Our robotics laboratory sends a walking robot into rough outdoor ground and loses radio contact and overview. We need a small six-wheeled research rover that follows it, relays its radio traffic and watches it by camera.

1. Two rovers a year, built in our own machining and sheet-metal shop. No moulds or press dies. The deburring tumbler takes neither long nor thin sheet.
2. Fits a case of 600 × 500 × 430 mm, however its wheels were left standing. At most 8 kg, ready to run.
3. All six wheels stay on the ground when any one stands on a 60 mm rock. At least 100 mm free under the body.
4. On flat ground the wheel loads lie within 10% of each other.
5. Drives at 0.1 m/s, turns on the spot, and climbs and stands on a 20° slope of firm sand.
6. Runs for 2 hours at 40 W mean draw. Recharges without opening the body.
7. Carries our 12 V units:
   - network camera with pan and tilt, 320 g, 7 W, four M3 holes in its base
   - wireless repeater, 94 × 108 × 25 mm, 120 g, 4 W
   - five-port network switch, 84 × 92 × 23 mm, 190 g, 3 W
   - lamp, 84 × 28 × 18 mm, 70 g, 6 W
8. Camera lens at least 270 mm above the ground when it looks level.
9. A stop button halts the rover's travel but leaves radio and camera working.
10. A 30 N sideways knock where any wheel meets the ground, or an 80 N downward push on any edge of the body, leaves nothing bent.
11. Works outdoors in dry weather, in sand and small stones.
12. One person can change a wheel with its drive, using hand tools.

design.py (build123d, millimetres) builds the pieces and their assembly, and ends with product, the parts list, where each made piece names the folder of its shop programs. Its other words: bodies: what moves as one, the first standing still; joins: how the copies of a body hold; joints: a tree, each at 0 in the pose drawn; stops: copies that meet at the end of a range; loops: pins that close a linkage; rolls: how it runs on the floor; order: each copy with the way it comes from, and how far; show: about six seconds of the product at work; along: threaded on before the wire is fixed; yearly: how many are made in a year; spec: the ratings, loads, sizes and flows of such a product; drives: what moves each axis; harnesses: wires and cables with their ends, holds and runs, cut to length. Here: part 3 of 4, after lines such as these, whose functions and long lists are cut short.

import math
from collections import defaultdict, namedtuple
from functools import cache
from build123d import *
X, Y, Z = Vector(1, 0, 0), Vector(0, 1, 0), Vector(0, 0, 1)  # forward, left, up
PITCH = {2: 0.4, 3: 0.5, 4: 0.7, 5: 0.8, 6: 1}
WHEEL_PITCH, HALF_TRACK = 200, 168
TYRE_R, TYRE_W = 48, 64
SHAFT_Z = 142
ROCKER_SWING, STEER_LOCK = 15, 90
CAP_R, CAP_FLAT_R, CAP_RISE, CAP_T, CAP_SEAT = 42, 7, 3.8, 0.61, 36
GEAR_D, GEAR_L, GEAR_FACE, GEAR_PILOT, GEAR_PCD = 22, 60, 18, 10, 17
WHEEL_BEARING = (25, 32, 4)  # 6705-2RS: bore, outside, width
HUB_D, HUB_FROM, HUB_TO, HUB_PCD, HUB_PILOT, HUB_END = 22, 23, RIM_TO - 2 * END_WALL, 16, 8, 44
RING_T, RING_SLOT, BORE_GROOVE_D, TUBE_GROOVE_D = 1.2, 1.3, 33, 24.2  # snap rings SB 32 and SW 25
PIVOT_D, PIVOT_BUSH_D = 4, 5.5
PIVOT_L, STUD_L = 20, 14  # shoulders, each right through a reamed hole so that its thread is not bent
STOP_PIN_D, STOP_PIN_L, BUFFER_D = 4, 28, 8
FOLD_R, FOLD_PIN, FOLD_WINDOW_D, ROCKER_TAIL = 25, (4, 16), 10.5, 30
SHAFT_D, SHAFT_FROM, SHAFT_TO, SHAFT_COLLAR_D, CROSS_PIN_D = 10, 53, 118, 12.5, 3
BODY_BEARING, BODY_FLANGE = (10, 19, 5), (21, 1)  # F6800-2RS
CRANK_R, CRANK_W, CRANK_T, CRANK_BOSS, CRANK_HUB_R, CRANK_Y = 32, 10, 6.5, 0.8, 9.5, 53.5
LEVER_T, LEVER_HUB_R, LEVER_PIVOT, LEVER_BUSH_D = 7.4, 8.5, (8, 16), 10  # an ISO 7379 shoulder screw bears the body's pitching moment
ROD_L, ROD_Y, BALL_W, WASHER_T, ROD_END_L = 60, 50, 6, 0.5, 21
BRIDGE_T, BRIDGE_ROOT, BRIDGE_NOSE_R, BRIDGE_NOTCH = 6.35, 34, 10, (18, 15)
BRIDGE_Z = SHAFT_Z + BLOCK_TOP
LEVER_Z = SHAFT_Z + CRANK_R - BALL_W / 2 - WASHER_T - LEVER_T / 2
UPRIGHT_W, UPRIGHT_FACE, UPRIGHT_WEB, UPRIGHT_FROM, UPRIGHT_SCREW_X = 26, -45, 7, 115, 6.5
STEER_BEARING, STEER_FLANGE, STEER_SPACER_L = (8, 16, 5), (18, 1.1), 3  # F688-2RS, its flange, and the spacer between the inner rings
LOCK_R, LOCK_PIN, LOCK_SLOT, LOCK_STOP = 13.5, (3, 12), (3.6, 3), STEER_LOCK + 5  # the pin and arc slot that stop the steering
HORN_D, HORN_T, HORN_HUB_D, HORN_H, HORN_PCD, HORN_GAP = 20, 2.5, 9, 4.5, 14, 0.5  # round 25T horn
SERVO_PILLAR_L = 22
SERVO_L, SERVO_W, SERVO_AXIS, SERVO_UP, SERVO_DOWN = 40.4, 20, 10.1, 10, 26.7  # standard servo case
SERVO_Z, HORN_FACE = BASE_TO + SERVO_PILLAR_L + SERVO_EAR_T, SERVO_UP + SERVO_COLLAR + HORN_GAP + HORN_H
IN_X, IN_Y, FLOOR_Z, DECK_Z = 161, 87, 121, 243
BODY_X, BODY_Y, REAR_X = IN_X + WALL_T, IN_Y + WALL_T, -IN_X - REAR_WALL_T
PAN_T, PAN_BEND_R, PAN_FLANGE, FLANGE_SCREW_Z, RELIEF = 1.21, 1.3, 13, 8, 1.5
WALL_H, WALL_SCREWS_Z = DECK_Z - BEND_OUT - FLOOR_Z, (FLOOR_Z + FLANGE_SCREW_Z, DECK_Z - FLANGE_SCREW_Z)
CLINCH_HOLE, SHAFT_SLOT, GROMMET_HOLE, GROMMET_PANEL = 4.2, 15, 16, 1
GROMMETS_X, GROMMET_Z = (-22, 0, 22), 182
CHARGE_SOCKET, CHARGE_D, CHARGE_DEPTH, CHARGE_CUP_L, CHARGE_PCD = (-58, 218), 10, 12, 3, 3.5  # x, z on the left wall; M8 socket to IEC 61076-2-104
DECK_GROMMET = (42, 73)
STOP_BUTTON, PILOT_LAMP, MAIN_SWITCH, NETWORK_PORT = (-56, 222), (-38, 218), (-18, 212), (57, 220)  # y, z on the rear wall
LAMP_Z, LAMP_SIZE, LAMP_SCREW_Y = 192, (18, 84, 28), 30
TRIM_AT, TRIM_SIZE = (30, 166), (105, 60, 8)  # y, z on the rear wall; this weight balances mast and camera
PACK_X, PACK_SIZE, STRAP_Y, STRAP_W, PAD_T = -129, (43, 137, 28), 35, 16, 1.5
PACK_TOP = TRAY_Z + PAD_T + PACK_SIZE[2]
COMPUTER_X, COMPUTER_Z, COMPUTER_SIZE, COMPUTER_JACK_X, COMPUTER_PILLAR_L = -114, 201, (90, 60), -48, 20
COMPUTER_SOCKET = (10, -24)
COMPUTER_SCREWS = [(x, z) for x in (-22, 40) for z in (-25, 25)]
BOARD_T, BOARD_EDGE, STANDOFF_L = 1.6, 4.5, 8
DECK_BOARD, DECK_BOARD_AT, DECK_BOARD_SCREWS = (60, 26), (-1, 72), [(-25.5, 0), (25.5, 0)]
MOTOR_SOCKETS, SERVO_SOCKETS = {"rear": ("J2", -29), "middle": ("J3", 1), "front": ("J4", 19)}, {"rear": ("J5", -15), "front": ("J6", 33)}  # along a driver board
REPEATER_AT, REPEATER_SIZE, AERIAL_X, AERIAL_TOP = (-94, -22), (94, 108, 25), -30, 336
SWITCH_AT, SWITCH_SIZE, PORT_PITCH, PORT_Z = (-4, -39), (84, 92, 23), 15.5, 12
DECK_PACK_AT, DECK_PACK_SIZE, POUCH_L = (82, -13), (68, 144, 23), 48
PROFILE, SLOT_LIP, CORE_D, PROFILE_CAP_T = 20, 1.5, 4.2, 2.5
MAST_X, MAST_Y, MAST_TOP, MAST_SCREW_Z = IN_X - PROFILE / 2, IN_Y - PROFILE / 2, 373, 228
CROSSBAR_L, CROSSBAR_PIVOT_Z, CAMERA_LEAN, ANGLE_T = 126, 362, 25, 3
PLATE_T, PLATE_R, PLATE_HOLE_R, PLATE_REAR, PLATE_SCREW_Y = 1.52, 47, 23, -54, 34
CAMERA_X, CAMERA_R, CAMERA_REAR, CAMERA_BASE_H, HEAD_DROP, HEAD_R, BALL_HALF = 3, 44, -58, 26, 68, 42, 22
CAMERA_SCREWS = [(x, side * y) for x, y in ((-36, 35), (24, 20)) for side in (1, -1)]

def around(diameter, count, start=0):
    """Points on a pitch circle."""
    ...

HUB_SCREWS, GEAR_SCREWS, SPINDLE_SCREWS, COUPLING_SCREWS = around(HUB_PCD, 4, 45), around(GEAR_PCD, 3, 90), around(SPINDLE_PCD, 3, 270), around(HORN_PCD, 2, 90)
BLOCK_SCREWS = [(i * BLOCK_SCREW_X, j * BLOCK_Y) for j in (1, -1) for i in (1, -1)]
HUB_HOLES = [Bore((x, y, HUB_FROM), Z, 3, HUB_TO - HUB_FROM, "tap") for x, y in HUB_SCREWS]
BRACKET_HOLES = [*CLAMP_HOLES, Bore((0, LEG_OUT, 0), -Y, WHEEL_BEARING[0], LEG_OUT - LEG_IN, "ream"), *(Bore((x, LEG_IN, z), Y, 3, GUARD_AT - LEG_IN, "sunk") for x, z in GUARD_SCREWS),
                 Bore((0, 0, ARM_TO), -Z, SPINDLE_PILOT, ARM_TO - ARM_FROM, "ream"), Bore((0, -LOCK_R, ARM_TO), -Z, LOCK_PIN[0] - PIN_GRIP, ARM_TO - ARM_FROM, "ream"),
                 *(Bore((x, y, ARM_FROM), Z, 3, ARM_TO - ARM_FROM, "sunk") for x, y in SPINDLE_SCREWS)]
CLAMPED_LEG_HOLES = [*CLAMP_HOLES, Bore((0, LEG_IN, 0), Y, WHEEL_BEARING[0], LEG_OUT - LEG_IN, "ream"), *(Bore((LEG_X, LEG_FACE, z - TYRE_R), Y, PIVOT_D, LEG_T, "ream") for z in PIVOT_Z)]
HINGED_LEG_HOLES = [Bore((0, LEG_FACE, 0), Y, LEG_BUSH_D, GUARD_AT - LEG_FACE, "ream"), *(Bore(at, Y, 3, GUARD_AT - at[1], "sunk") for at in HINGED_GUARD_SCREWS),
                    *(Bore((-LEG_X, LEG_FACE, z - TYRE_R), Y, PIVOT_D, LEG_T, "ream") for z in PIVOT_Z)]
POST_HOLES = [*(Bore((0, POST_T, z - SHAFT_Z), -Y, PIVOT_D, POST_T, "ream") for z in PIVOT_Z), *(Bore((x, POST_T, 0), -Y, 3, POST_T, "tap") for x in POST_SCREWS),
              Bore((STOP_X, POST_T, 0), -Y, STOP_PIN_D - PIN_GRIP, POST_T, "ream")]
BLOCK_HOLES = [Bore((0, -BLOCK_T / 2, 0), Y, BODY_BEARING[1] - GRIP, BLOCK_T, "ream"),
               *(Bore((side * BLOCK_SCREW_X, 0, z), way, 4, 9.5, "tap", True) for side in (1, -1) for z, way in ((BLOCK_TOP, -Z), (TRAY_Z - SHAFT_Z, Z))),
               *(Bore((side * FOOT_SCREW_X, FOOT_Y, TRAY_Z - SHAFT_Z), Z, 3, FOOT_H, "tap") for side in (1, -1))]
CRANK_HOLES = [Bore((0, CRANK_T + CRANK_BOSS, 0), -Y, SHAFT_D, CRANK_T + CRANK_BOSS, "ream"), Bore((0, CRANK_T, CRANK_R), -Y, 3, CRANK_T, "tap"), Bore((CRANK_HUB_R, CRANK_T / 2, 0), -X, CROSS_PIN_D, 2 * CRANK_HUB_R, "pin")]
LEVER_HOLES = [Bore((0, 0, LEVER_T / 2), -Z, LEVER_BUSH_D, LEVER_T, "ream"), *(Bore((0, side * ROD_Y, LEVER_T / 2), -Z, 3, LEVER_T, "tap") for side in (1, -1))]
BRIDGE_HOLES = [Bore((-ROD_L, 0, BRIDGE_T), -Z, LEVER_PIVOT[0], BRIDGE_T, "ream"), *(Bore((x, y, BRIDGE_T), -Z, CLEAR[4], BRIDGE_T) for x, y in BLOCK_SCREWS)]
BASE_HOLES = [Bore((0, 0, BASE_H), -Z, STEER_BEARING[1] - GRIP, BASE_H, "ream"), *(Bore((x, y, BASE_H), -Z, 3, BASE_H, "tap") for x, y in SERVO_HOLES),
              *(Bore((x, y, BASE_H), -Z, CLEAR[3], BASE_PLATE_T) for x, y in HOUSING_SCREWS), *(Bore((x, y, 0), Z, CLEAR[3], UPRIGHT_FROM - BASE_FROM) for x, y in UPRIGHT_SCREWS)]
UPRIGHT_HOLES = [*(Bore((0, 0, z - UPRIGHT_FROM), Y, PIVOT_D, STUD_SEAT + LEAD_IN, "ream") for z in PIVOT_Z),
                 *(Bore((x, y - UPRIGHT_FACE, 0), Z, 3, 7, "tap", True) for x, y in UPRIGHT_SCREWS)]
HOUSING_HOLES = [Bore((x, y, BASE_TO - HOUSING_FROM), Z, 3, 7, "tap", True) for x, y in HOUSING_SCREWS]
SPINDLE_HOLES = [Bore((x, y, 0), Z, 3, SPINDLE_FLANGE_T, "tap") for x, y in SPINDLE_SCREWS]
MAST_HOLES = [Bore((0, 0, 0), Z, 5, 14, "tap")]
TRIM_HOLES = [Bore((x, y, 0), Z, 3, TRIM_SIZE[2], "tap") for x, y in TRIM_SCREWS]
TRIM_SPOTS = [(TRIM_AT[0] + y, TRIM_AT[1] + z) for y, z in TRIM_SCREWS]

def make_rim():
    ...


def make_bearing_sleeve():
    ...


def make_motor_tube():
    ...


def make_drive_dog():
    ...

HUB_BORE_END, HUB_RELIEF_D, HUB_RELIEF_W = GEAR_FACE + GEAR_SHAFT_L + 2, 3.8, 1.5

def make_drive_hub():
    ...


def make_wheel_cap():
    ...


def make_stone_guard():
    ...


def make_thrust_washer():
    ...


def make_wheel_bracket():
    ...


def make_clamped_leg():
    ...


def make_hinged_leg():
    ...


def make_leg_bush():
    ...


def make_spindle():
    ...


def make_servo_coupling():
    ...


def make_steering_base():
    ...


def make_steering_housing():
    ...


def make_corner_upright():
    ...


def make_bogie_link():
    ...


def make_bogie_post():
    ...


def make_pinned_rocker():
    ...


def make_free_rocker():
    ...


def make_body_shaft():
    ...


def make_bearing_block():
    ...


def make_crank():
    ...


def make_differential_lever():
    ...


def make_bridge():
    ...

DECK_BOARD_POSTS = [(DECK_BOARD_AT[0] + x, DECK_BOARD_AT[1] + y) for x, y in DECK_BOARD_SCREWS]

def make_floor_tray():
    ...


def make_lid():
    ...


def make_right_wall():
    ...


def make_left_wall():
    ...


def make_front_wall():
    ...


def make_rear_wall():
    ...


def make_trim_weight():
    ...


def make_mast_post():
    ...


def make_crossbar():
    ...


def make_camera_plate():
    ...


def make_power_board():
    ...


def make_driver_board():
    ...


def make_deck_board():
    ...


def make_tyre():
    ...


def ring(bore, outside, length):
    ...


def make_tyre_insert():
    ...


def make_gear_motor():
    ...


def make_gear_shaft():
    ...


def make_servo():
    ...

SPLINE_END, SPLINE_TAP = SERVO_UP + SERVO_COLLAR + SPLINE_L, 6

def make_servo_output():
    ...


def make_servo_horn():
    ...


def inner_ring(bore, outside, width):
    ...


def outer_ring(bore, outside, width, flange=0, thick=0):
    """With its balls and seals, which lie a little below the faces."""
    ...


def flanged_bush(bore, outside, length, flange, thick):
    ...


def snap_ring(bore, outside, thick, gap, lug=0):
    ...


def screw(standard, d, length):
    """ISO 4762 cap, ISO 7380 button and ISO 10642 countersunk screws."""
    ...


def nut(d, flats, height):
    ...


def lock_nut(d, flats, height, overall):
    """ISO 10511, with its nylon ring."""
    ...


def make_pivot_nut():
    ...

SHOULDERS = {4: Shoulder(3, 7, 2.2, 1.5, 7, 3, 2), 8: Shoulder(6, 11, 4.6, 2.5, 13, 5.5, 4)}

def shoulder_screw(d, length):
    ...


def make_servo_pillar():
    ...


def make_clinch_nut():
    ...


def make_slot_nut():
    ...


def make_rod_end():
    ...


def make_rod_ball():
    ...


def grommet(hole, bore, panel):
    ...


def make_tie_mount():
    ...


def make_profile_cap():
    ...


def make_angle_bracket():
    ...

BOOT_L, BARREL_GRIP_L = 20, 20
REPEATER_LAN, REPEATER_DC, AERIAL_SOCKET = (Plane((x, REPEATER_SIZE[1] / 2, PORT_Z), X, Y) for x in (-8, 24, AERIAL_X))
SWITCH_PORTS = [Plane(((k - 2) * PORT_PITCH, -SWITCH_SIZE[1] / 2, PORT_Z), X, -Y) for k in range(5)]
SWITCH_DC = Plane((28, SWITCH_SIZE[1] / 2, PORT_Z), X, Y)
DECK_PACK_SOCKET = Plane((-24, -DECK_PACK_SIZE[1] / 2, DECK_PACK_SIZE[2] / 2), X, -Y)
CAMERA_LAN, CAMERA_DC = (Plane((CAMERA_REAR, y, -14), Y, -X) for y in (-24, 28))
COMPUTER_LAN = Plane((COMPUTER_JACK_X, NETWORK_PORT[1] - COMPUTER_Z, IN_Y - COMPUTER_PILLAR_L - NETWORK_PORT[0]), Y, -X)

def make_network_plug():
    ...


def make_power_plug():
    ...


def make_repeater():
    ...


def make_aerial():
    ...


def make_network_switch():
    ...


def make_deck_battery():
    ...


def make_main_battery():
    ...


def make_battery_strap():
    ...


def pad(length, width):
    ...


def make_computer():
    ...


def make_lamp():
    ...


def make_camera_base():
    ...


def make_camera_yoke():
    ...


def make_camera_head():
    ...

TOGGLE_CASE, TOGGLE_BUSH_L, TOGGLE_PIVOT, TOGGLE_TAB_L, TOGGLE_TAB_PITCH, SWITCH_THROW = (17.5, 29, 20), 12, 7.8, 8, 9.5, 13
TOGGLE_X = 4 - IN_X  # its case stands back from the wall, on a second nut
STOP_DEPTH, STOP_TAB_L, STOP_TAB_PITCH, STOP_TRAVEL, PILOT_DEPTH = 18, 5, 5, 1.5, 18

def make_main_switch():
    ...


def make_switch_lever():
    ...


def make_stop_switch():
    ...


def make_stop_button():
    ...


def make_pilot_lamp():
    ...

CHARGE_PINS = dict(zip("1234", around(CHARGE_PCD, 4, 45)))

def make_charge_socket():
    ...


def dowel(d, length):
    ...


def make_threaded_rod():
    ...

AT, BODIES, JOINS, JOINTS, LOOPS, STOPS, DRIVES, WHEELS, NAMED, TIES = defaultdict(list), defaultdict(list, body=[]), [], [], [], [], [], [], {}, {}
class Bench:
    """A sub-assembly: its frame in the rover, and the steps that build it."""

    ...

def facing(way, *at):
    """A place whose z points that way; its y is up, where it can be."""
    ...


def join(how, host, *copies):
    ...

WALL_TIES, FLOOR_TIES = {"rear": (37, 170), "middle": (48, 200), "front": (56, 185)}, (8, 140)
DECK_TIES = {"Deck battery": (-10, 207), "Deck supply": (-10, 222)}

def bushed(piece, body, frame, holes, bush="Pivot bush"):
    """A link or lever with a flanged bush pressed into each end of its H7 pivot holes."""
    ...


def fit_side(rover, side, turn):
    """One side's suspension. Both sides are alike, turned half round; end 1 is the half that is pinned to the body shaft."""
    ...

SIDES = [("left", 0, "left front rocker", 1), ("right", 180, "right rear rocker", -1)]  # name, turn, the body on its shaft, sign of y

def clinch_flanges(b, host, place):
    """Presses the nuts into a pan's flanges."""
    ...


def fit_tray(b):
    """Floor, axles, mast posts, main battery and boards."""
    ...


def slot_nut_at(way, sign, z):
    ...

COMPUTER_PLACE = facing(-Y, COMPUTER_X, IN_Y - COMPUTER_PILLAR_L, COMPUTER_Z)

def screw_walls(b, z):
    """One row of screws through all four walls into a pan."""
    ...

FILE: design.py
def fit_walls(b):
    """Four walls, each with what it carries."""
    for side, _, _, sign in SIDES:
        w = Bench(side + " wall")
        panel, = w.put(side.capitalize() + " wall", "body", Y, 10, facing(-Y, 0, BODY_Y if sign > 0 else -IN_Y, FLOOR_Z))
        join("snap", panel, *w.put("Grommet", "body", Y * sign, 15, *[facing(Y * sign, x, sign * BODY_Y, GROMMET_Z) for x in GROMMETS_X]))
        for wheel, (x, z) in WALL_TIES.items():
            w.tie((f"{side} {wheel}", "wall"), panel, "body", facing(Y * -sign, x, sign * IN_Y, z))
        if sign > 0:
            for harness, (x, z) in DECK_TIES.items():
                w.tie((harness, "wall"), panel, "body", facing(-Y, x, IN_Y, z))
            w.put("Charge socket", "body", Y, 25, facing(Y, CHARGE_SOCKET[0], BODY_Y, CHARGE_SOCKET[1]))
            w.put("Charge socket nut", "body", -Y, 20, facing(-Y, CHARGE_SOCKET[0], IN_Y, CHARGE_SOCKET[1]))
            spots = [(COMPUTER_X + x, COMPUTER_Z + z) for x, z in COMPUTER_SCREWS]
            w.put("Computer pillar", "body", -Y, 20, *[facing(-Y, x, IN_Y, z) for x, z in spots])
            w.put("Wall screw M3x6", "body", Y, 15, *[facing(Y, x, BODY_Y, z) for x, z in spots])
            w.put("Computer", "body", -Y, 10, COMPUTER_PLACE)
            w.put("Button screw M3x6", "body", -Y, 30, *[COMPUTER_PLACE * Pos(x, z, BOARD_T) for x, z in COMPUTER_SCREWS])
        b.take(w, Z, 260)
        b.put("Wall screw M4x6", "body", Y * sign, 50, facing(Y * sign, MAST_X, sign * BODY_Y, MAST_SCREW_Z))

    w = Bench("front wall")
    w.put("Front wall", "body", X, 10, facing(X, IN_X, 0, FLOOR_Z))
    w.put("Lamp", "body", X, 10, facing(X, BODY_X, 0, LAMP_Z))
    w.put("Button screw M3x6", "body", -X, 15, *[facing(-X, IN_X, sign * LAMP_SCREW_Y, LAMP_Z) for sign in (1, -1)])
    b.take(w, X, 15)
    b.put("Wall screw M4x6", "body", X, 35, *[facing(X, BODY_X, sign * MAST_Y, MAST_SCREW_Z) for sign in (1, -1)])

    w = Bench("rear wall")
    w.put("Rear wall", "body", X, 10, facing(X, REAR_X, 0, FLOOR_Z))
    w.put("Trim weight", "body", -X, 15, facing(-X, REAR_X, *TRIM_AT))
    w.put("Button screw M3x6", "body", X, 15, *[facing(X, -IN_X, y, z) for y, z in TRIM_SPOTS])
    toggle, stop, pivot = facing(-X, TOGGLE_X, *MAIN_SWITCH), facing(-X, REAR_X, *STOP_BUTTON), (TOGGLE_X - TOGGLE_PIVOT, *MAIN_SWITCH)
    lever = Plane(facing(-X, *pivot) * Rot(-SWITCH_THROW, 0, 0))
    backed = Bench("main switch with back nut")
    switch = backed.step([backed.place("Main switch", "body", toggle), backed.place("Main switch lever", "switch lever", lever.location)], X, 10)
    over_lever = [lever.z_dir * 25 * way for way in (1, -1)]
    backed.steps.append({"put": [w.place("Main switch nut", "body", facing(X, -IN_X, *MAIN_SWITCH))], "path": [w.way(X * -TOGGLE_BUSH_L), w.way(over_lever[0])]})
    w.steps += [{"group": backed.name, "steps": backed.steps}, {"put": ["@" + backed.name], "path": [w.way(X * TOGGLE_BUSH_L), w.way(over_lever[1])]}]
    w.steps.append({"put": [w.place("Main switch nut", "body", facing(-X, REAR_X, *MAIN_SWITCH))], "path": [w.way(X * -TOGGLE_BUSH_L), w.way(over_lever[0])]})
    button = w.step([w.place("Stop switch", "body", stop), w.place("Stop button", "stop button", stop)], -X, 50)
    w.put("Stop switch nut", "body", X, 30, facing(X, -IN_X, *STOP_BUTTON))
    w.put("Pilot lamp", "body", -X, 35, facing(-X, REAR_X, *PILOT_LAMP))
    w.put("Pilot lamp nut", "body", X, 30, facing(X, -IN_X, *PILOT_LAMP))
    b.take(w, -X, 35)
    b.hinge("main switch", "body", "switch lever", pivot, -Y, range=[0, 2 * SWITCH_THROW], holds_by=switch)
    JOINTS.append({"name": "stop button", "type": "slide", "on": "body", "moves": "stop button", "at": [REAR_X, *STOP_BUTTON], "axis": [1, 0, 0], "range": [0, STOP_TRAVEL], "holds_by": button})
    screw_walls(b, WALL_SCREWS_Z[0])


def fit_differential(b):
    """Bridge, lever and rods"""
    top = Bench("bridge with lever")
    bridge, = top.put("Bridge", "body", Z, 10, Pos(0, 0, BRIDGE_Z))
    top.take(bushed("Differential lever", "lever", Pos(-ROD_L, 0, LEVER_Z), LEVER_HOLES[:1], "Lever bush"), Z, 10)
    shoulder_end = (-ROD_L, 0, BRIDGE_Z + LEVER_PIVOT[1])
    join("glue", bridge, *top.put("Lever pivot", "body", -Z, 35, facing(-Z, *shoulder_end)))  # retaining compound
    top.put("Lever nut", "body", Z, 15, Pos(shoulder_end))
    b.take(top, Z, 230)
    b.put("Cap screw M4x14", "body", Z, 230, *[Pos(x, y, BRIDGE_Z + BRIDGE_T) for x, y in BLOCK_SCREWS])
    b.hinge("differential", "body", "lever", (-ROD_L, 0, LEVER_Z), Z)
    for side, _, rocker, sign in SIDES:
        body, rod = side + " rod", Bench(side + " rod", Pos(0, sign * ROD_Y, SHAFT_Z + CRANK_R))
        eyes = [(rocker, Plane((0, 0, 0), -X, Y * -sign)), ("lever", Plane((-ROD_L, 0, 0), X, Z))]
        rod.put("Threaded rod", body, X, 10, facing(X, 8 - ROD_END_L, 0, 0))
        for holder, eye in eyes:
            rod.put("Jam nut", body, -eye.x_dir, 20, facing(eye.x_dir, *(eye.origin + eye.x_dir * ROD_END_L)))
            rod.step([rod.place("Rod end", body, eye.location), rod.place("Rod end ball", holder, eye.location)], -eye.x_dir, 20)
            b.put("Washer", holder, Z, 210, rod.frame * eye.location * Pos(0, 0, -BALL_W / 2 - WASHER_T))
        b.take(rod, Z, 210)
        for holder, eye in eyes:
            bolt = b.place("Button screw M3x12", holder, rod.frame * eye.location * Pos(0, 0, BALL_W / 2))
            b.steps.append({"put": [bolt], "path": [b.way(eye.z_dir * 16), [0, 0, 210]]})
        JOINTS.append({"name": body, "type": "ball", "on": rocker, "moves": body, "at": rod.point(0, 0, 0), "axis": [1, 0, 0]})
        LOOPS.append({"between": [body, "lever"], "at": rod.point(-ROD_L, 0, 0), "type": "ball"})
        STOPS.extend({"joint": side + " body pivot", "at": at, "between": [NAMED[side, "crank"], bridge]} for at in (-ROCKER_SWING, ROCKER_SWING))


REPEATER_PLACE, SWITCH_PLACE, DECK_PACK_PLACE = (Pos(*at, DECK_Z + PAD_T) for at in (REPEATER_AT, SWITCH_AT, DECK_PACK_AT))
CROSSBAR_PLACE = Location((MAST_X, 0, CROSSBAR_PIVOT_Z), (0, -CAMERA_LEAN, 0)) * Pos(PROFILE, 0, 0)
CAMERA_PLACE = CROSSBAR_PLACE * Pos(0, 0, -PROFILE / 2 - PLATE_T)


def fit_deck(b):
    deck, spots, turned_over = Bench("lid"), DECK_BOARD_POSTS, Location((0, 0, DECK_Z), (180, 0, 0))
    lid, = deck.put("Lid", "body", Z, 10, turned_over)
    clinch_flanges(deck, lid, turned_over)
    join("snap", lid, *deck.put("Grommet", "body", Z, 15, Pos(*DECK_GROMMET, DECK_Z)))
    deck.put("Deck board spacer", "body", Z, 10, *[Pos(x, y, DECK_Z) for x, y in spots])
    deck.put("Deck board", "body", Z, 10, Pos(*DECK_BOARD_AT, DECK_Z + 4))
    deck.put("Button screw M3x12", "body", Z, 35, *[Pos(x, y, DECK_Z + 4 + BOARD_T) for x, y in spots])
    deck.put("Lock nut", "body", -Z, 10, *[facing(-Z, x, y, DECK_Z - PAN_T) for x, y in spots])
    for piece, place in (("Repeater", REPEATER_PLACE), ("Network switch", SWITCH_PLACE), ("Deck battery", DECK_PACK_PLACE)):
        tape, = deck.put("Deck pad", "body", Z, 40, place * Pos(0, 0, -PAD_T))
        join("glue", tape, lid, *deck.put(piece, "body", Z, 40, place))  # two self-adhesive halves, hook and loop, which part by hand
    deck.put("Aerial", "body", Y, 70, REPEATER_PLACE * Pos(AERIAL_SOCKET.origin + Y * 11))
    b.take(deck, Z, 145)
    screw_walls(b, WALL_SCREWS_Z[1])


def fit_camera(b):
    bar = Bench("crossbar with camera", CROSSBAR_PLACE)
    half, lip, gap = PROFILE / 2, PROFILE / 2 - SLOT_LIP, MAST_Y - PROFILE / 2
    crossbar, = bar.put("Crossbar", "body", Z, 10, facing(Y, 0, -CROSSBAR_L / 2, 0))
    for sign in (1, -1):
        bar.put("Slot nut", "body", Y * sign, 50, *[Plane(way * lip + Y * sign * y, x_dir=Y * -sign, z_dir=way).location for way, y in ((-Z, PLATE_SCREW_Y), (-X, gap - half))])
        join("press", crossbar, *bar.put("Profile cap", "body", Y * sign, 15, facing(Y * sign, 0, sign * CROSSBAR_L / 2, 0)))
        bar.put("Angle bracket", "body", -X, 30, Plane((-half, sign * gap, 0), x_dir=-X, z_dir=Z * sign).location)
        bar.put("Button screw M4x8", "body", -X, 35, facing(-X, -half - ANGLE_T, sign * (gap - half), 0))
    bar.frame = CAMERA_PLACE
    bar.put("Camera plate", "body", -Z, 15)
    bar.put("Button screw M4x6", "body", -Z, 15, *[facing(-Z, 0, sign * PLATE_SCREW_Y, 0) for sign in (1, -1)])
    centre = (CAMERA_X, 0, -HEAD_DROP)
    base, yoke, head = bar.step([bar.place("Camera base", "body"), bar.place("Camera yoke", "camera yoke", Pos(centre)),
                                 bar.place("Camera head", "camera head", Location(centre, (0, CAMERA_LEAN, 0)))], -Z, 20)
    bar.put("Button screw M3x6", "body", Z, 35, *[Pos(x, y, PLATE_T) for x, y in CAMERA_SCREWS])
    b.put("Slot nut", "body", Z, 30, *[slot_nut_at(Y * -sign, sign, CROSSBAR_PIVOT_Z) for sign in (1, -1)])
    b.take(bar, X, 160)
    for sign, post in zip((1, -1), NAMED["posts"]):
        bolt = b.place("Button screw M4x8", "body", facing(Y * -sign, MAST_X, sign * (gap - ANGLE_T), CROSSBAR_PIVOT_Z))
        b.steps.append({"put": [bolt], "path": [[0, -30 * sign, 0], [0, 0, 45]]})
        join("press", post, *b.put("Profile cap", "body", Z, 30, Pos(MAST_X, sign * MAST_Y, MAST_TOP)))
    bar.hinge("camera pan", "body", "camera yoke", centre, Z, range=[-170, 170])
    bar.hinge("camera tilt", "camera yoke", "camera head", centre, Y, range=[-CAMERA_LEAN, 90])
    DRIVES.extend({"joint": joint, "by": by, "rated": 0.05, "peak": 0.1, "speed": 60} for joint, by in (("camera pan", [base, yoke]), ("camera tilt", [yoke, head])))


PATCH_LEADS = {"Red": (REPEATER_PLACE * REPEATER_LAN.location, "Repeater-1", 4), "White": (CAMERA_PLACE * CAMERA_LAN.location, "Camera base-1", 2),
               "Grey": (COMPUTER_PLACE * COMPUTER_LAN.location, "Computer-1", 1)}  # the far socket, its unit, the switch's port
SUPPLIED = {"Repeater-1": REPEATER_PLACE * REPEATER_DC.location, "Network switch-1": SWITCH_PLACE * SWITCH_DC.location, "Camera base-1": CAMERA_PLACE * CAMERA_DC.location}


def fit_plugs(b):
    sockets = [(colour + " plug", "snap", unit, place) for colour, (far, host, port) in PATCH_LEADS.items()
               for unit, place in (("Network switch-1", SWITCH_PLACE * SWITCH_PORTS[port].location), (host, far))]
    for piece, how, unit, place in sockets + [("Power plug", "press", unit, place) for unit, place in SUPPLIED.items()]:
        plug = b.place(piece, "body", place)
        b.steps.append({"put": [plug], "path": [b.way(Plane(place).z_dir * (30 if unit == "Camera base-1" else 16)), [0, 0, 180]]})
        join(how, unit, plug)


ROVER = Bench("rover")
fit_tray(ROVER)
fit_differential(ROVER)
fit_walls(ROVER)
for side_name, side_turn, *_ in SIDES:
    fit_side(ROVER, side_name, side_turn)
fit_deck(ROVER)
fit_camera(ROVER)
fit_plugs(ROVER)


# ---------------------------------------------------------------- wiring; the numbers in a run are free lengths

HARNESSES = []
MOTOR_WIRES = [("MA{}", "red", 1), ("MB{}", "black", 1), ("GND", "blue", 0.02), ("+3V3", "brown", 0.02), ("A{}", "yellow", 0.001), ("B{}", "green", 0.001)]
SERVO_WIRES = [("GND", "black", 1), ("+6V", "red", 1), ("STEER{}", "white", 0.001)]
TIE_HEIGHT, SIDE_BY_SIDE = 3.6, 4.2
COIL_X, COIL_Y, COIL_D = 88, -32, 45  # the spare length of the camera's supply lead
INNER_LENGTHS = {"rear": (65, 62, 186), "middle": (90, None, 180), "front": (85, 95, 171)}  # motor plug to wall, servo plug to wall, wall to the first tie outside


def xyz(v):
    return [round(c, 3) for c in v]


def socket(board, ref, **more):
    return {"board": board, "ref": ref, **more}


def terminal(copy, by, at, out, **more):
    return {"on": copy, "by": by, "at": xyz(at), "out": xyz(out), **more}


def taped(copy, at, along):
    return {"by": "tape", "on": copy, "at": xyz(at), "along": xyz(along)}


def wires(size, rows, number=""):
    """One wire from each pin of end a to the same pin of end b."""
    return [[net.format(number), f"a.{pin}", f"b.{pin}", f"{size} {colour}", amps] for pin, (net, colour, amps) in enumerate(rows, 1)]


def pair(net, amps, plus="red"):
    return [(net, plus, amps), ("GND", "black", amps)]


def harness(name, ends, runs, thick=0, holds=None, beside=None, **more):
    """Takes the tie mounts that were stuck on under its name, or those of the harness that it lies beside."""
    tied = {}
    for (owner, key), (copy, seat) in TIES.items():
        if owner == (beside or name) and any(key in run["via"] for run in runs):
            inward = -Z if key == "wall" else seat.y_dir * -math.copysign(1, seat.y_dir.Y * seat.origin.Y)
            at = seat.origin + seat.z_dir * (TIE_HEIGHT + thick / 2) + inward * SIDE_BY_SIDE * bool(beside)
            tied[key] = {"tie": copy, "at": xyz(at), "along": xyz(seat.x_dir)}
    HARNESSES.append({"name": name.capitalize(), "ends": ends, "holds": tied | (holds or {}), "runs": runs, **more})


BEFORE_LID = f"Pivot nut-{len(AT['Pivot nut'])}"


def wire_wheel(side, sign, board, wheel):
    """From a driver board through the wall and along the links to one wheel, and to its servo at a corner."""
    name, end = f"{side} {wheel}", {"front": 1, "rear": -1, "middle": sign}[wheel]
    p = lambda x, y, z: [end * x, sign * y, z]
    plug = lambda sockets, **more: socket(board, sockets[wheel][0], keyed="by length and label", **more)
    axle, gate = (0, 0) if wheel == "middle" else (WHEEL_PITCH, GROMMETS_X[-1])
    to_drive, to_steer, outward = INNER_LENGTHS[wheel]
    through_wall = lambda z: [[end * gate + 10, sign * (IN_Y - 12), (z + WALL_TIES[wheel][1]) / 2], p(gate, IN_Y - 2, z), p(gate, BODY_Y + 3, z)]
    if wheel == "middle":
        outside = [[16, sign * 112, 196], [28, sign * 136, 196], "top", 85, p(20, 149, 112), p(24, 136, 96), p(23, 124, 92), "leg", 60, p(-3, 122, 78), p(-1, 117, 55)]
    else:
        outside = [p(32, 110, 172), p(62, 106, 160), "rocker", 112, p(134, 106, 177), p(160, 126, 190), "top", 30, "branch",
                   172, p(248, 156, 172), p(261, 140, 135), p(243, 122, 97), "leg", 78, p(182, 114, 76), p(194, 110, 54)]
        via = ["a", to_steer, "wall", outward + 2, *through_wall(GROMMET_Z - 3), p(33, 104, 169), p(62, 100, 158), "rocker", 115, p(135, 101, 176), p(162, 121, 189), "top", 31, "branch",
               80, p(236, 152, 175), p(236, 134, 168), "side", 102, p(215.5, 128.5, 126), p(215.8, 134, 122.5), p(214.5, 152, 127), p(215, 174, 148), p(208, 186, 161), "b"]
        servo = terminal(NAMED[name, "servo"], "lead", p(axle, HALF_TRACK + SERVO_AXIS, SERVO_Z + SERVO_DOWN - 5), Y * sign, row=[1, 0, 0], pitch=1.4)
        tape = taped(NAMED[name, "upright"], p(axle + UPRIGHT_W / 2 + 1.8, HALF_TRACK + UPRIGHT_FACE + 5, SHAFT_Z), Z)
        harness(name + " steering", {"a": plug(SERVO_SOCKETS), "b": servo}, [{"via": via, "cover": "braid"}], 3.6, {"side": tape}, name,
                wires=wires("AWG24 silicone", SERVO_WIRES, list(SERVO_SOCKETS).index(wheel) + 1), after=BEFORE_LID)
    motor = terminal(NAMED[name, "motor"], "JST PH 6", p(axle, HALF_TRACK + GEAR_FACE - GEAR_L, TYRE_R), Y * -sign, row=[sign, 0, 0])
    harness(name, {"a": plug(MOTOR_SOCKETS, fitted_in_place=True), "b": motor}, [{"via": ["a", to_drive, "wall", outward, *through_wall(GROMMET_Z + 2), *outside, "b"], "cover": "braid"}], 4.8,
            wires=wires("AWG24 silicone", MOTOR_WIRES, list(MOTOR_SOCKETS).index(wheel) + 1), after=BEFORE_LID)

def wire_body():
    power = lambda ref, **more: socket("Power board-1", ref, **more)
    for (side, _, _, sign), board, ref in zip(SIDES, ("Driver board-1", "Driver board-2"), ("J9", "J10")):
        rail = f"VM{side[0].upper()}>VM"
        rows = [(rail, "red", 2.1), (rail, "red", 2.1), ("GND", "black", 2.1), ("GND", "black", 2.1), ("+5V", "orange", 0.1), ("SDA", "white", 0.003), ("SCL", "yellow", 0.003)]
        harness(side + " bus", {"a": power(ref, keyed="either end fits"), "b": socket(board, "J1", keyed="either end fits")}, [["a", 80, [-18, sign * 38, 150], [20, sign * 40, 150], "b"]],
                wires=wires("AWG24 silicone", rows + [("GND>SIDE", "grey", 0.001)] * (sign > 0)), after=NAMED["board screws"][-1])
        for wheel in MOTOR_SOCKETS:
            wire_wheel(side, sign, board, wheel)
    tabs = terminal("Main switch-1", "spade 6.3", (TOGGLE_X + TOGGLE_CASE[2] + TOGGLE_TAB_L, MAIN_SWITCH[0], MAIN_SWITCH[1] - TOGGLE_TAB_PITCH / 2), X, row=[0, 0, 1], pitch=TOGGLE_TAB_PITCH)
    lugs = terminal("Stop switch-1", "solder", (REAR_X + STOP_DEPTH + STOP_TAB_L, *STOP_BUTTON), X, row=[0, 0, 1], pitch=STOP_TAB_PITCH)
    harness("Main battery", {"a": terminal("Main battery-1", "lead", (PACK_X, PACK_SIZE[1] / 2, PACK_TOP - 7), Y, row=[1, 0, 0], pitch=3), "b": power("J1")},
            [["a", 105, [PACK_X + 3, 80, 154], [-118, 62, 163], [-100, 34, 168], "b"]],
            wires=[*wires("AWG16 silicone", pair("BAT1", 7)), ["NTC", "a.3", "b.4", "AWG22 silicone white", 0.001]], after=BEFORE_LID)
    cups = AT["Charge socket"][0] * Pos(0, 0, -CHARGE_DEPTH - CHARGE_CUP_L)
    inlet = terminal("Charge socket-1", "solder", cups.position, -Y, pins={pin: xyz((cups * Pos(at)).position) for pin, at in CHARGE_PINS.items()})
    harness("Charge", {"a": inlet, "b": power("J11")}, [{"via": ["a", 105, [-59, 60, 210], [-63, 72, 186], [-72, 70, 158], "b"], "cover": "twisted"}],
            wires=[["CHARGE", "a.1", "b.1", "AWG24 red", 2], ["GND", "a.3", "b.3", "AWG24 black", 2], ["NTC", "a.4", "b.5", "AWG24 white", 0.001]], after=BEFORE_LID)
    harness("Main switch", {"a": power("J3"), "b": tabs}, [["a", 80, [-92, -8, 190], "b"]],
            wires=[["SWITCHED", "a.1", "b.1", "AWG16 silicone red", 7], ["COMMON", "a.3", "b.2", "AWG16 silicone red", 7]], after=BEFORE_LID)
    harness("Stop", {"a": power("J4"), "b": lugs}, [{"via": ["a", 120, [-100, -45, 208], "b"], "cover": "twisted"}],
            wires=[["+12V", "a.1", "b.1", "AWG22 yellow", 0.04], ["COIL", "a.3", "b.2", "AWG22 yellow", 0.04]], after=BEFORE_LID)
    harness("Pilot lamp", {"a": power("J5"), "b": terminal("Pilot lamp-1", "lead", (REAR_X + PILOT_DEPTH, *PILOT_LAMP), X, row=[0, 0, 1], pitch=3.2)},
            [{"via": ["a", 110, [-112, -37, 200], "b"], "cover": "twisted"}], wires=wires("AWG22", pair("+12V", 0.02)), after=BEFORE_LID)
    harness("Computer", {"a": power("J6"), "b": terminal("Computer-1", "JST XH 4", (COMPUTER_PLACE * Pos(*COMPUTER_SOCKET, BOARD_T + 7)).position, -Y, row=[1, 0, 0])},
            [["a", 55, [-98, 38, 170], "b"]], wires=wires("AWG22", [*pair("+5V", 0.4), ("SDA", "white", 0.003), ("SCL", "yellow", 0.003)]), after=BEFORE_LID)
    harness("Lamp", {"a": power("J8"), "b": terminal("Lamp-1", "lead", (BODY_X, 0, LAMP_Z), -X, row=[0, 1, 0], pitch=2)},
            [{"via": ["a", 55, [-18, 0, 149], "near", 134, "far", 90, [154, 0, 145], [145, 0, 180], "b"], "cover": "twisted"}], 3.2, wires=wires("AWG22", pair("+12V", 0.5)), after=BEFORE_LID)


def plugged(unit, plug, by, place, length, **more):
    """Where the cable leaves a plug that is a piece."""
    mouth = Plane(place)
    return terminal(unit, by, mouth.origin + mouth.z_dir * length, mouth.z_dir, drawn=plug, **more)


def on_post(z):
    """A cable tie round the right mast post and the camera's patch lead."""
    return {"tie": NAMED["posts"][1], "at": [MAST_X - PROFILE / 2 - 2.1, 3 - MAST_Y, z], "along": [0, 0, 1]}


def wire_deck():
    (x, y), pack_top = DECK_GROMMET, DECK_Z + PAD_T + DECK_PACK_SIZE[2] + 1.5
    outlet = (DECK_PACK_PLACE * DECK_PACK_SOCKET.location).position
    harness("Deck battery", {"a": socket("Power board-1", "J2"), "b": terminal("Deck battery-1", "Mega-Fit 2", outlet, -Y, row=[1, 0, 0])},
            [{"via": ["a", 102, [-52, 74, 195], "wall", 172, [28, 72, 216], [x, y - 2, DECK_Z - 4], [x, y - 2, DECK_Z + 6], [46, 54, 278], "tape",
                      134, [51, -60, 272], [50, -100, 273], [53, -110, 265], "b"], "cover": "sleeve"}], 6.5,
            {"tape": taped("Deck battery-1", (outlet.X - 6, 0, pack_top + 1.8), Y)}, wires=wires("AWG16 silicone", pair("BAT2", 7)), after=BEFORE_LID)
    harness("Deck supply", {"a": socket("Power board-1", "J7", keyed="either end fits"), "b": socket("Deck board-1", "J1", keyed="alike: any socket serves")},
            [{"via": ["a", 101, [-40, 74, 205], "wall", 168, [30, 79, 224], [x, y + 3, DECK_Z - 6], [x, y + 3, DECK_Z + 8], [34, 82, 280], [2, 80, 294], "b"], "cover": "twisted"}], 3.2,
            wires=wires("AWG22", pair("+12V_DECK>+12V", 1.2, "black")), after=BEFORE_LID)
    holds = {"low": on_post(296), "high": on_post(322), "tape": taped("Lid-1", (-151, -35, DECK_Z + 2.1), Y),
             "coil in": taped("Deck battery-1", (COIL_X, COIL_Y + COIL_D / 2 + 4, pack_top), X), "coil out": taped("Deck battery-1", (COIL_X, COIL_Y + COIL_D / 2, pack_top), X)}
    passed = lambda way: {key: hold for key, hold in holds.items() if key in way}
    ways = {"Repeater-1": [100, [-18, 68, 288], [-44, 70, 270], [-66, 68, 259]], "Network switch-1": [82, [12, 62, 288], [24, 50, 266]],
            "Camera base-1": [135, [32, 60, 290], [58, 8, 277], "coil in", 145, *[[COIL_X - x, COIL_Y + y, pack_top] for x, y in around(COIL_D, 6, 150)[:5]], "coil out",
                              95, [108, 0, 272], [104, 22, 281], [90, 28, 296]]}
    for k, (unit, place) in enumerate(SUPPLIED.items(), 1):
        harness(unit[:-2] + " supply", {"a": socket("Deck board-1", f"J{k + 1}", keyed="alike: any socket serves"), "b": plugged(unit, f"Power plug-{k}", "barrel", place, BARREL_GRIP_L, keyed="alike: all take 12 V")},
                [{"via": ["a", *ways[unit], "b"], "cover": "bonded"}], holds=passed(ways[unit]),
                wires=wires("AWG24", pair("+12V", 0.6, "black")))
    ways = {"Red": [375, [20, -132, 260], [0, -140, 270], [-18, -108, 277], [-17, -59, 278], [-5, 8, 278], [-34, 42, 278], [-66, 66, 272], [-92, 76, 262]],
            "White": [206, [8, -128, 244], [42, -128, 232], [90, -115, 250], [126, -84, 262], "low", 26, "high", 138, [126, -66, 346], [98, -56, 334], [78, -42, 314], [84, -26, 304]],
            "Grey": [225, [-32, -132, 253], [-71, -144, 250], [-125, -116, 248], "tape", 185, [-146, 22, 247], [-146, 68, 249], [-172, 92, 244], [-200, 76, 228]]}
    for colour, (far, unit, port) in PATCH_LEADS.items():
        harness(colour + " patch lead", {"a": plugged("Network switch-1", colour + " plug-1", "RJ45", SWITCH_PLACE * SWITCH_PORTS[port].location, BOOT_L),
                                         "b": plugged(unit, colour + " plug-2", "RJ45", far, BOOT_L)}, [["a", *ways[colour], "b"]],
                holds=passed(ways[colour]),
                cables=[{"kind": f"Cat6 patch cable {colour.lower()}", "d": 4, "from": "a", "to": "b"}])


wire_body()
wire_deck()

if __name__ == "__main__":
    assembly = Compound(children=[
        *[at * make_rim() for at in AT["Rim"]],  # Rim
        *[at * make_bearing_sleeve() for at in AT["Bearing sleeve"]],  # Bearing sleeve
        *[at * make_motor_tube() for at in AT["Motor tube"]],  # Motor tube
        *[at * make_drive_dog() for at in AT["Drive dog"]],  # Drive dog
        *[at * make_drive_hub() for at in AT["Drive hub"]],  # Drive hub
        *[at * make_wheel_cap() for at in AT["Wheel cap"]],  # Wheel cap
        *[at * make_stone_guard() for at in AT["Stone guard"]],  # Stone guard
        *[at * make_thrust_washer() for at in AT["Thrust washer"]],  # Thrust washer
        *[at * make_wheel_bracket() for at in AT["Wheel bracket"]],  # Wheel bracket
        *[at * make_clamped_leg() for at in AT["Clamped leg"]],  # Clamped leg
        *[at * make_hinged_leg() for at in AT["Hinged leg"]],  # Hinged leg
        *[at * make_leg_bush() for at in AT["Leg bush"]],  # Leg bush
        *[at * make_spindle() for at in AT["Spindle"]],  # Spindle
        *[at * make_servo_coupling() for at in AT["Servo coupling"]],  # Servo coupling
        *[at * make_steering_base() for at in AT["Steering base"]],  # Steering base
        *[at * make_steering_housing() for at in AT["Steering housing"]],  # Steering housing
        *[at * make_corner_upright() for at in AT["Corner upright"]],  # Corner upright
        *[at * make_bogie_link() for at in AT["Bogie link"]],  # Bogie link
        *[at * make_bogie_post() for at in AT["Bogie post"]],  # Bogie post
        *[at * make_pinned_rocker() for at in AT["Pinned rocker"]],  # Pinned rocker
        *[at * make_free_rocker() for at in AT["Free rocker"]],  # Free rocker
        *[at * make_body_shaft() for at in AT["Body shaft"]],  # Body shaft
        *[at * make_bearing_block() for at in AT["Bearing block"]],  # Bearing block
        *[at * make_crank() for at in AT["Crank"]],  # Crank
        *[at * make_differential_lever() for at in AT["Differential lever"]],  # Differential lever
        *[at * make_bridge() for at in AT["Bridge"]],  # Bridge
        *[at * make_floor_tray() for at in AT["Floor tray"]],  # Floor tray
        *[at * make_right_wall() for at in AT["Right wall"]],  # Right wall
        *[at * make_left_wall() for at in AT["Left wall"]],  # Left wall
        *[at * make_front_wall() for at in AT["Front wall"]],  # Front wall
        *[at * make_rear_wall() for at in AT["Rear wall"]],  # Rear wall
        *[at * make_trim_weight() for at in AT["Trim weight"]],  # Trim weight
        *[at * make_lid() for at in AT["Lid"]],  # Lid
        *[at * make_mast_post() for at in AT["Mast post"]],  # Mast post
        *[at * make_crossbar() for at in AT["Crossbar"]],  # Crossbar
        *[at * make_camera_plate() for at in AT["Camera plate"]],  # Camera plate
        *[at * make_power_board() for at in AT["Power board"]],  # Power board
        *[at * make_driver_board() for at in AT["Driver board"]],  # Driver board
        *[at * make_deck_board() for at in AT["Deck board"]],  # Deck board
        *[at * make_tyre() for at in AT["Tyre"]],  # Tyre
        *[at * make_tyre_insert() for at in AT["Tyre insert"]],  # Tyre insert
        *[at * make_gear_motor() for at in AT["Gear motor"]],  # Gear motor
        *[at * make_gear_shaft() for at in AT["Gear motor shaft"]],  # Gear motor shaft
        *[at * make_servo() for at in AT["Servo"]],  # Servo
        *[at * make_servo_output() for at in AT["Servo output"]],  # Servo output
        *[at * make_servo_horn() for at in AT["Servo horn"]],  # Servo horn
        *[at * make_servo_pillar() for at in AT["Servo pillar"]],  # Servo pillar
        *[at * inner_ring(*WHEEL_BEARING) for at in AT["Wheel bearing inner ring"]],  # Wheel bearing inner ring
        *[at * outer_ring(*WHEEL_BEARING) for at in AT["Wheel bearing outer ring"]],  # Wheel bearing outer ring
        *[at * inner_ring(*STEER_BEARING) for at in AT["Steering bearing inner ring"]],  # Steering bearing inner ring
        *[at * outer_ring(*STEER_BEARING, *STEER_FLANGE) for at in AT["Steering bearing outer ring"]],  # Steering bearing outer ring
        *[at * inner_ring(*BODY_BEARING) for at in AT["Body bearing inner ring"]],  # Body bearing inner ring
        *[at * outer_ring(*BODY_BEARING, *BODY_FLANGE) for at in AT["Body bearing outer ring"]],  # Body bearing outer ring
        *[at * ring(8.05, 10, STEER_SPACER_L) for at in AT["Bearing spacer"]],  # Bearing spacer
        *[at * snap_ring(28.6, BORE_GROOVE_D, RING_T, 8) for at in AT["Bore snap ring"]],  # Bore snap ring
        *[at * snap_ring(TUBE_GROOVE_D, 28.2, RING_T, 4) for at in AT["Tube snap ring"]],  # Tube snap ring
        *[at * snap_ring(7.6, 10.2, 0.8, 1.8, 2.4) for at in AT["Spindle circlip"]],  # Spindle circlip
        *[at * snap_ring(9.6, 13.2, 1, 2.4, 3) for at in AT["Shaft circlip"]],  # Shaft circlip
        *[at * shoulder_screw(PIVOT_D, PIVOT_L) for at in AT["Pivot screw"]],  # Pivot screw
        *[at * shoulder_screw(PIVOT_D, STUD_L) for at in AT["Pivot stud"]],  # Pivot stud
        *[at * shoulder_screw(*LEVER_PIVOT) for at in AT["Lever pivot"]],  # Lever pivot
        *[at * lock_nut(6, 10, 5.2, 7) for at in AT["Lever nut"]],  # Lever nut
        *[at * flanged_bush(LEVER_PIVOT[0], LEVER_BUSH_D, 4, 15, 1) for at in AT["Lever bush"]],  # Lever bush
        *[at * make_pivot_nut() for at in AT["Pivot nut"]],  # Pivot nut
        *[at * flanged_bush(PIVOT_D, PIVOT_BUSH_D, 4, 9.5, 0.75) for at in AT["Pivot bush"]],  # Pivot bush
        *[at * flanged_bush(SHAFT_D, SHAFT_D + 2, 7, 18, 1) for at in AT["Rocker bush"]],  # Rocker bush
        *[at * dowel(*LOCK_PIN) for at in AT["Steering stop pin"]],  # Steering stop pin
        *[at * dowel(STOP_PIN_D, STOP_PIN_L) for at in AT["Stop pin"]],  # Stop pin
        *[at * dowel(*FOLD_PIN) for at in AT["Fold pin"]],  # Fold pin
        *[at * ring(STOP_PIN_D - 0.5, BUFFER_D, BUFFER_D) for at in AT["Stop buffer"]],  # Stop buffer
        *[at * snap_ring(1.8, CROSS_PIN_D, 24, 0.3) for at in AT["Rocker pin"]],  # Rocker pin
        *[at * snap_ring(1.8, CROSS_PIN_D, 18, 0.3) for at in AT["Crank pin"]],  # Crank pin
        *[at * make_rod_end() for at in AT["Rod end"]],  # Rod end
        *[at * make_rod_ball() for at in AT["Rod end ball"]],  # Rod end ball
        *[at * make_threaded_rod() for at in AT["Threaded rod"]],  # Threaded rod
        *[at * nut(3, 5.5, 2.4) for at in AT["Jam nut"]],  # Jam nut
        *[at * lock_nut(3, 5.5, 2.4, 4) for at in AT["Lock nut"]],  # Lock nut
        *[at * lock_nut(5, 8, 4.7, 6.2) for at in AT["Wheel nut"]],  # Wheel nut
        *[at * ring(3.2, 7, WASHER_T) for at in AT["Washer"]],  # Washer
        *[at * screw("ISO10642", 2, 6) for at in AT["Motor screw"]],  # Motor screw
        *[at * screw("ISO10642", 3, 8) for at in AT["Sunk screw M3x8"]],  # Sunk screw M3x8
        *[at * screw("ISO10642", 3, 10) for at in AT["Sunk screw M3x10"]],  # Sunk screw M3x10
        *[at * screw("ISO10642", 3, 20) for at in AT["Sunk screw M3x20"]],  # Sunk screw M3x20
        *[at * screw("ISO4762", 3, 16) for at in AT["Cap screw M3x16"]],  # Cap screw M3x16
        *[at * screw("ISO4762", 4, 14) for at in AT["Cap screw M4x14"]],  # Cap screw M4x14
        *[at * screw("ISO7380", 3, 6) for at in AT["Button screw M3x6"]],  # Button screw M3x6
        *[at * screw("ISO7380", 3, 8) for at in AT["Button screw M3x8"]],  # Button screw M3x8
        *[at * screw("ISO7380", 3, 10) for at in AT["Button screw M3x10"]],  # Button screw M3x10
        *[at * screw("ISO7380", 3, 12) for at in AT["Button screw M3x12"]],  # Button screw M3x12
        *[at * screw("ISO7380", 4, 6) for at in AT["Button screw M4x6"]],  # Button screw M4x6
        *[at * screw("ISO7380", 4, 8) for at in AT["Button screw M4x8"]],  # Button screw M4x8
        *[at * screw("ISO7380", 5, 12) for at in AT["Mast screw"]],  # Mast screw
        *[at * screw("ISO7380", 3, 6) for at in AT["Wall screw M3x6"]],  # Wall screw M3x6
        *[at * screw("ISO7380", 4, 6) for at in AT["Wall screw M4x6"]],  # Wall screw M4x6
        *[at * make_clinch_nut() for at in AT["Clinch nut"]],  # Clinch nut
        *[at * ring(3, CLINCH_HOLE, STANDOFF_L) for at in AT["Board standoff"]],  # Board standoff
        *[at * nut(3, 5.5, COMPUTER_PILLAR_L) for at in AT["Computer pillar"]],  # Computer pillar
        *[at * ring(3.2, 6, 4) for at in AT["Deck board spacer"]],  # Deck board spacer
        *[at * make_slot_nut() for at in AT["Slot nut"]],  # Slot nut
        *[at * make_profile_cap() for at in AT["Profile cap"]],  # Profile cap
        *[at * make_angle_bracket() for at in AT["Angle bracket"]],  # Angle bracket
        *[at * grommet(GROMMET_HOLE, 12, GROMMET_PANEL) for at in AT["Grommet"]],  # Grommet
        *[at * make_tie_mount() for at in AT["Tie mount"]],  # Tie mount
        *[at * make_main_battery() for at in AT["Main battery"]],  # Main battery
        *[at * make_deck_battery() for at in AT["Deck battery"]],  # Deck battery
        *[at * make_battery_strap() for at in AT["Battery strap"]],  # Battery strap
        *[at * pad(*PACK_SIZE[:2]) for at in AT["Battery pad"]],  # Battery pad
        *[at * pad(50, 70) for at in AT["Deck pad"]],  # Deck pad
        *[at * make_computer() for at in AT["Computer"]],  # Computer
        *[at * make_repeater() for at in AT["Repeater"]],  # Repeater
        *[at * make_aerial() for at in AT["Aerial"]],  # Aerial
        *[at * make_network_switch() for at in AT["Network switch"]],  # Network switch
        *[at * make_camera_base() for at in AT["Camera base"]],  # Camera base
        *[at * make_camera_yoke() for at in AT["Camera yoke"]],  # Camera yoke
        *[at * make_camera_head() for at in AT["Camera head"]],  # Camera head
        *[at * make_lamp() for at in AT["Lamp"]],  # Lamp
        *[at * make_main_switch() for at in AT["Main switch"]],  # Main switch
        *[at * make_switch_lever() for at in AT["Main switch lever"]],  # Main switch lever
        *[at * make_stop_switch() for at in AT["Stop switch"]],  # Stop switch
        *[at * make_stop_button() for at in AT["Stop button"]],  # Stop button
        *[at * make_pilot_lamp() for at in AT["Pilot lamp"]],  # Pilot lamp
        *[at * make_charge_socket() for at in AT["Charge socket"]],  # Charge socket
        *[at * nut(CHARGE_D, 12, 2.5) for at in AT["Charge socket nut"]],  # Charge socket nut
        *[at * nut(12, 14, 2) for at in AT["Main switch nut"]],  # Main switch nut
        *[at * nut(12, 14, 2) for at in AT["Stop switch nut"]],  # Stop switch nut
        *[at * nut(8, 10, 2) for at in AT["Pilot lamp nut"]],  # Pilot lamp nut
        *[at * make_network_plug() for at in AT["Red plug"]],  # Red plug
        *[at * make_network_plug() for at in AT["White plug"]],  # White plug
        *[at * make_network_plug() for at in AT["Grey plug"]],  # Grey plug
        *[at * make_power_plug() for at in AT["Power plug"]],  # Power plug
    ])


def thread(male, d, start, end, pitch=None):
    return {"male": male, "d": d, "pitch": pitch or PITCH[d], "from": list(start), "to": list(end)}


def made(folder, material, finish="aluminium", holes=(), threads=()):
    tapped = [thread(False, h.d, h.at, Vector(h.at) + h.along * h.depth) for h in holes if h.kind == "tap"]
    return {"folder": folder, "material": material, "finish": finish, "threads": [*tapped, *threads]}


def bought(name, material, finish, grams, **more):
    return {"bought": name, "material": material, "finish": finish, "grams": grams, **more}


ALUMINIUM, HARD_ALUMINIUM, SHEET, EXTRUDED, STAINLESS = "aluminium 6061-T6", "aluminium 7075-T6", "aluminium 5052-H32", "aluminium 6063-T6", "stainless steel 303"
BLACK_SHEET, CLIP, DRY_BUSH = (SHEET, "#141414 paint"), ("spring steel", "blackened spring steel"), ("filled pa6 with solid lubricant", "dark grey plastic")
GEAR_MOTOR = "planetary gear motor 22 mm, 12 V, 4 W, 369:1, 20 rpm, 0.35 N m, encoder"
SERVO = "metal-geared steering servo 40 x 20, 6 V, 300:1, 1 N m, 180 deg, with potentiometer"
ROD_END = "ball-jointed rod eye, bore 3, tapped M3"
CAMERA = "pan-tilt network camera with two geared stepper motors and infrared lamps, 12 V 7 W"
TOGGLE, STOP = "on-off toggle with keyed M12 bush and spade tabs, 10 A", "latching stop button 12 mm, 1 NC, 2 A"
PIVOT_THREAD, LEVER_THREAD = (thread(True, s.thread, (0, 0, -s.neck), (0, 0, -s.tip)) for s in SHOULDERS.values())
SPOT_TURN = round(math.degrees(math.atan2(WHEEL_PITCH, HALF_TRACK)))
CORNER_SENSE = {"left front": -1, "right front": 1, "left rear": 1, "right rear": -1}

product = {
    "name": "Six-wheeled research rover",
    "yearly": 2,
    "pieces": {
        "Rim": made("rim", ALUMINIUM),
        "Bearing sleeve": made("bearing_sleeve", ALUMINIUM),
        "Motor tube": made("motor_tube", ALUMINIUM),
        "Drive dog": made("drive_dog", HARD_ALUMINIUM),
        "Drive hub": made("drive_hub", HARD_ALUMINIUM, "aluminium", HUB_HOLES, [thread(True, 5, (0, 0, CAP_SEAT + HUB_RELIEF_W), (0, 0, HUB_END))]),
        "Wheel cap": made("wheel_cap", SHEET, "polished aluminium"),
        "Stone guard": made("stone_guard", SHEET),
        "Thrust washer": made("thrust_washer", "acetal (POM)", "white plastic"),
        "Wheel bracket": made("wheel_bracket", ALUMINIUM, holes=BRACKET_HOLES),
        "Clamped leg": made("clamped_leg", ALUMINIUM, holes=CLAMPED_LEG_HOLES),
        "Hinged leg": made("hinged_leg", ALUMINIUM, holes=HINGED_LEG_HOLES),
        "Leg bush": made("leg_bush", "acetal (POM)", "white plastic"),
        "Spindle": made("spindle", STAINLESS, "stainless steel", SPINDLE_HOLES),
        "Servo coupling": made("servo_coupling", HARD_ALUMINIUM),
        "Steering base": made("steering_base", ALUMINIUM, holes=BASE_HOLES),
        "Steering housing": made("steering_housing", ALUMINIUM, holes=HOUSING_HOLES),
        "Corner upright": made("corner_upright", HARD_ALUMINIUM, holes=UPRIGHT_HOLES),
        "Bogie link": made("bogie_link", ALUMINIUM),
        "Bogie post": made("bogie_post", ALUMINIUM, holes=POST_HOLES),
        "Pinned rocker": made("pinned_rocker", ALUMINIUM),
        "Free rocker": made("free_rocker", ALUMINIUM),
        "Body shaft": made("body_shaft", HARD_ALUMINIUM),
        "Bearing block": made("bearing_block", ALUMINIUM, holes=BLOCK_HOLES),
        "Crank": made("crank", ALUMINIUM, holes=CRANK_HOLES),
        "Differential lever": made("differential_lever", ALUMINIUM, holes=LEVER_HOLES),
        "Bridge": made("bridge", ALUMINIUM, holes=BRIDGE_HOLES),
        "Floor tray": made("floor_tray", SHEET),
        "Right wall": made("right_wall", *BLACK_SHEET),
        "Left wall": made("left_wall", *BLACK_SHEET),
        "Front wall": made("front_wall", *BLACK_SHEET),
        "Rear wall": made("rear_wall", *BLACK_SHEET),
        "Trim weight": made("trim_weight", "mild steel", "#141414 paint", TRIM_HOLES),
        "Lid": made("lid", *BLACK_SHEET),
        "Mast post": made("mast_post", EXTRUDED, holes=MAST_HOLES),
        "Crossbar": made("crossbar", EXTRUDED),
        "Camera plate": made("camera_plate", SHEET, "white paint"),
        "Power board": made("power_board", "FR4", "green plastic"),
        "Driver board": made("driver_board", "FR4", "green plastic"),
        "Deck board": made("deck_board", "FR4", "#e0b860 plastic"),
        "Tyre": bought("model vehicle tyre 96 x 64, block tread", "rubber NR", "#2c2c2e rubber", 60),
        "Tyre insert": bought("foam tyre insert 87 x 54", "foam", "grey foam", 4),
        "Gear motor": bought(GEAR_MOTOR, "steel", "steel", 88, threads=[thread(False, 2, (x, y, 0), (x, y, -4.5)) for x, y in GEAR_SCREWS]),
        "Gear motor shaft": bought(GEAR_MOTOR, "steel", "steel", 2),
        "Servo": bought(SERVO, "PA6-GF30", "black plastic", 53.8),
        "Servo output": bought(SERVO, "brass", "brass", 1.2, threads=[thread(False, 3, (0, 0, SPLINE_END), (0, 0, SPLINE_END - SPLINE_TAP))]),
        "Servo horn": bought("round servo horn 25T, 20 across, four M3 on 14", "aluminium", "aluminium", 2,
                             threads=[thread(False, 3, (x, y, HORN_FACE), (x, y, HORN_FACE - HORN_T)) for x, y in around(HORN_PCD, 4)]),
        "Servo pillar": bought("hexagon standoff M3 x 22, male-female", "aluminium", "aluminium", 1.5,
                               threads=[thread(True, 3, (0, 0, 0), (0, 0, -6)), thread(False, 3, (0, 0, SERVO_PILLAR_L), (0, 0, SERVO_PILLAR_L - 8))]),
        "Wheel bearing inner ring": bought("ball bearing 6705-2RS, 25 x 32 x 4", "bearing steel", "steel", 2.8),
        "Wheel bearing outer ring": bought("ball bearing 6705-2RS, 25 x 32 x 4", "bearing steel", "steel", 4.2),
        "Steering bearing inner ring": bought("flanged ball bearing F688-2RS, 8 x 16 x 5", "bearing steel", "steel", 1.4),
        "Steering bearing outer ring": bought("flanged ball bearing F688-2RS, 8 x 16 x 5", "bearing steel", "steel", 2.9),
        "Body bearing inner ring": bought("flanged ball bearing F6800-2RS, 10 x 19 x 5", "bearing steel", "steel", 2),
        "Body bearing outer ring": bought("flanged ball bearing F6800-2RS, 10 x 19 x 5", "bearing steel", "steel", 4),
        "Bearing spacer": bought("spacer ring 8 x 10 x 3", "aluminium", "aluminium", 0.2),
        "Bore snap ring": bought("bore snap ring SB 32", *CLIP, 1.8, flexible=True),
        "Tube snap ring": bought("shaft snap ring SW 25", *CLIP, 1.5, flexible=True),
        "Spindle circlip": bought("shaft circlip DIN 471 8 x 0.8, groove 7.6 x 0.9", *CLIP, 0.2, flexible=True),
        "Shaft circlip": bought("shaft circlip DIN 471 10 x 1, groove 9.6 x 1.1", *CLIP, 0.4, flexible=True),
        "Pivot screw": bought("shoulder screw 4 x 20, M3, 12.9", "alloy steel 12.9", "steel", 3.1, threads=[PIVOT_THREAD]),
        "Pivot stud": bought("shoulder screw 4 x 14, M3, 12.9", "alloy steel 12.9", "steel", 2.5, threads=[PIVOT_THREAD]),
        "Lever pivot": bought("shoulder screw ISO 7379 8 x 16, M6, 12.9", "alloy steel 12.9", "steel", 13.5, threads=[LEVER_THREAD]),
        "Lever nut": {"bought": "ISO7040 M6"},
        "Lever bush": bought("flanged plain bush 8 x 10 x 4, flange 15, plastic", *DRY_BUSH, 0.3),
        "Pivot nut": bought("flanged nut M3 with nylon locking ring", "steel", "zinc steel", 0.65, threads=[thread(False, 3, (0, 0, 0), (0, 0, 4.7))]),
        "Pivot bush": bought("flanged plain bush 4 x 5.5 x 4, flange 9.5, plastic", *DRY_BUSH, 0.12),
        "Rocker bush": bought("flanged plain bush 10 x 12 x 7, flange 18, plastic", *DRY_BUSH, 0.55),
        "Steering stop pin": {"bought": "ISO2338 3x12"},
        "Stop pin": {"bought": "ISO2338 4x28"},
        "Fold pin": {"bought": "ISO2338 4x16"},
        "Stop buffer": bought("rubber sleeve 3.5 x 8 x 8", "rubber", "black rubber", 0.4),
        "Rocker pin": bought("spring pin ISO 8752 3 x 24", *CLIP, 0.8),
        "Crank pin": bought("spring pin ISO 8752 3 x 18", *CLIP, 0.6),
        "Rod end": bought(ROD_END, "zinc steel", "zinc steel", 4.5, threads=[thread(False, 3, (ROD_END_L, 0, 0), (ROD_END_L - 10, 0, 0))]),
        "Rod end ball": bought(ROD_END, "bearing steel", "chrome", 1.5),
        "Threaded rod": {"bought": "ROD M3x34"},
        "Jam nut": {"bought": "ISO4032 M3"},
        "Lock nut": {"bought": "ISO10511 M3"},
        "Wheel nut": {"bought": "ISO7040 M5", "finish": "stainless steel"},
        "Washer": {"bought": "ISO7089 M3"},
        "Motor screw": {"bought": "ISO10642 M2x6", "finish": "stainless steel"},
        "Sunk screw M3x8": {"bought": "ISO10642 M3x8", "finish": "stainless steel"},
        "Sunk screw M3x10": {"bought": "ISO10642 M3x10", "finish": "stainless steel"},
        "Sunk screw M3x20": {"bought": "ISO10642 M3x20", "finish": "stainless steel"},
        "Cap screw M3x16": {"bought": "ISO4762 M3x16", "finish": "stainless steel"},
        "Cap screw M4x14": {"bought": "ISO4762 M4x14", "finish": "stainless steel"},
        "Button screw M3x6": {"bought": "ISO7380 M3x6", "finish": "stainless steel"},
        "Button screw M3x8": {"bought": "ISO7380 M3x8", "finish": "stainless steel"},
        "Button screw M3x10": {"bought": "ISO7380 M3x10", "finish": "stainless steel"},
        "Button screw M3x12": {"bought": "ISO7380 M3x12", "finish": "stainless steel"},
        "Button screw M4x6": {"bought": "ISO7380 M4x6", "finish": "stainless steel"},
        "Button screw M4x8": {"bought": "ISO7380 M4x8", "finish": "stainless steel"},
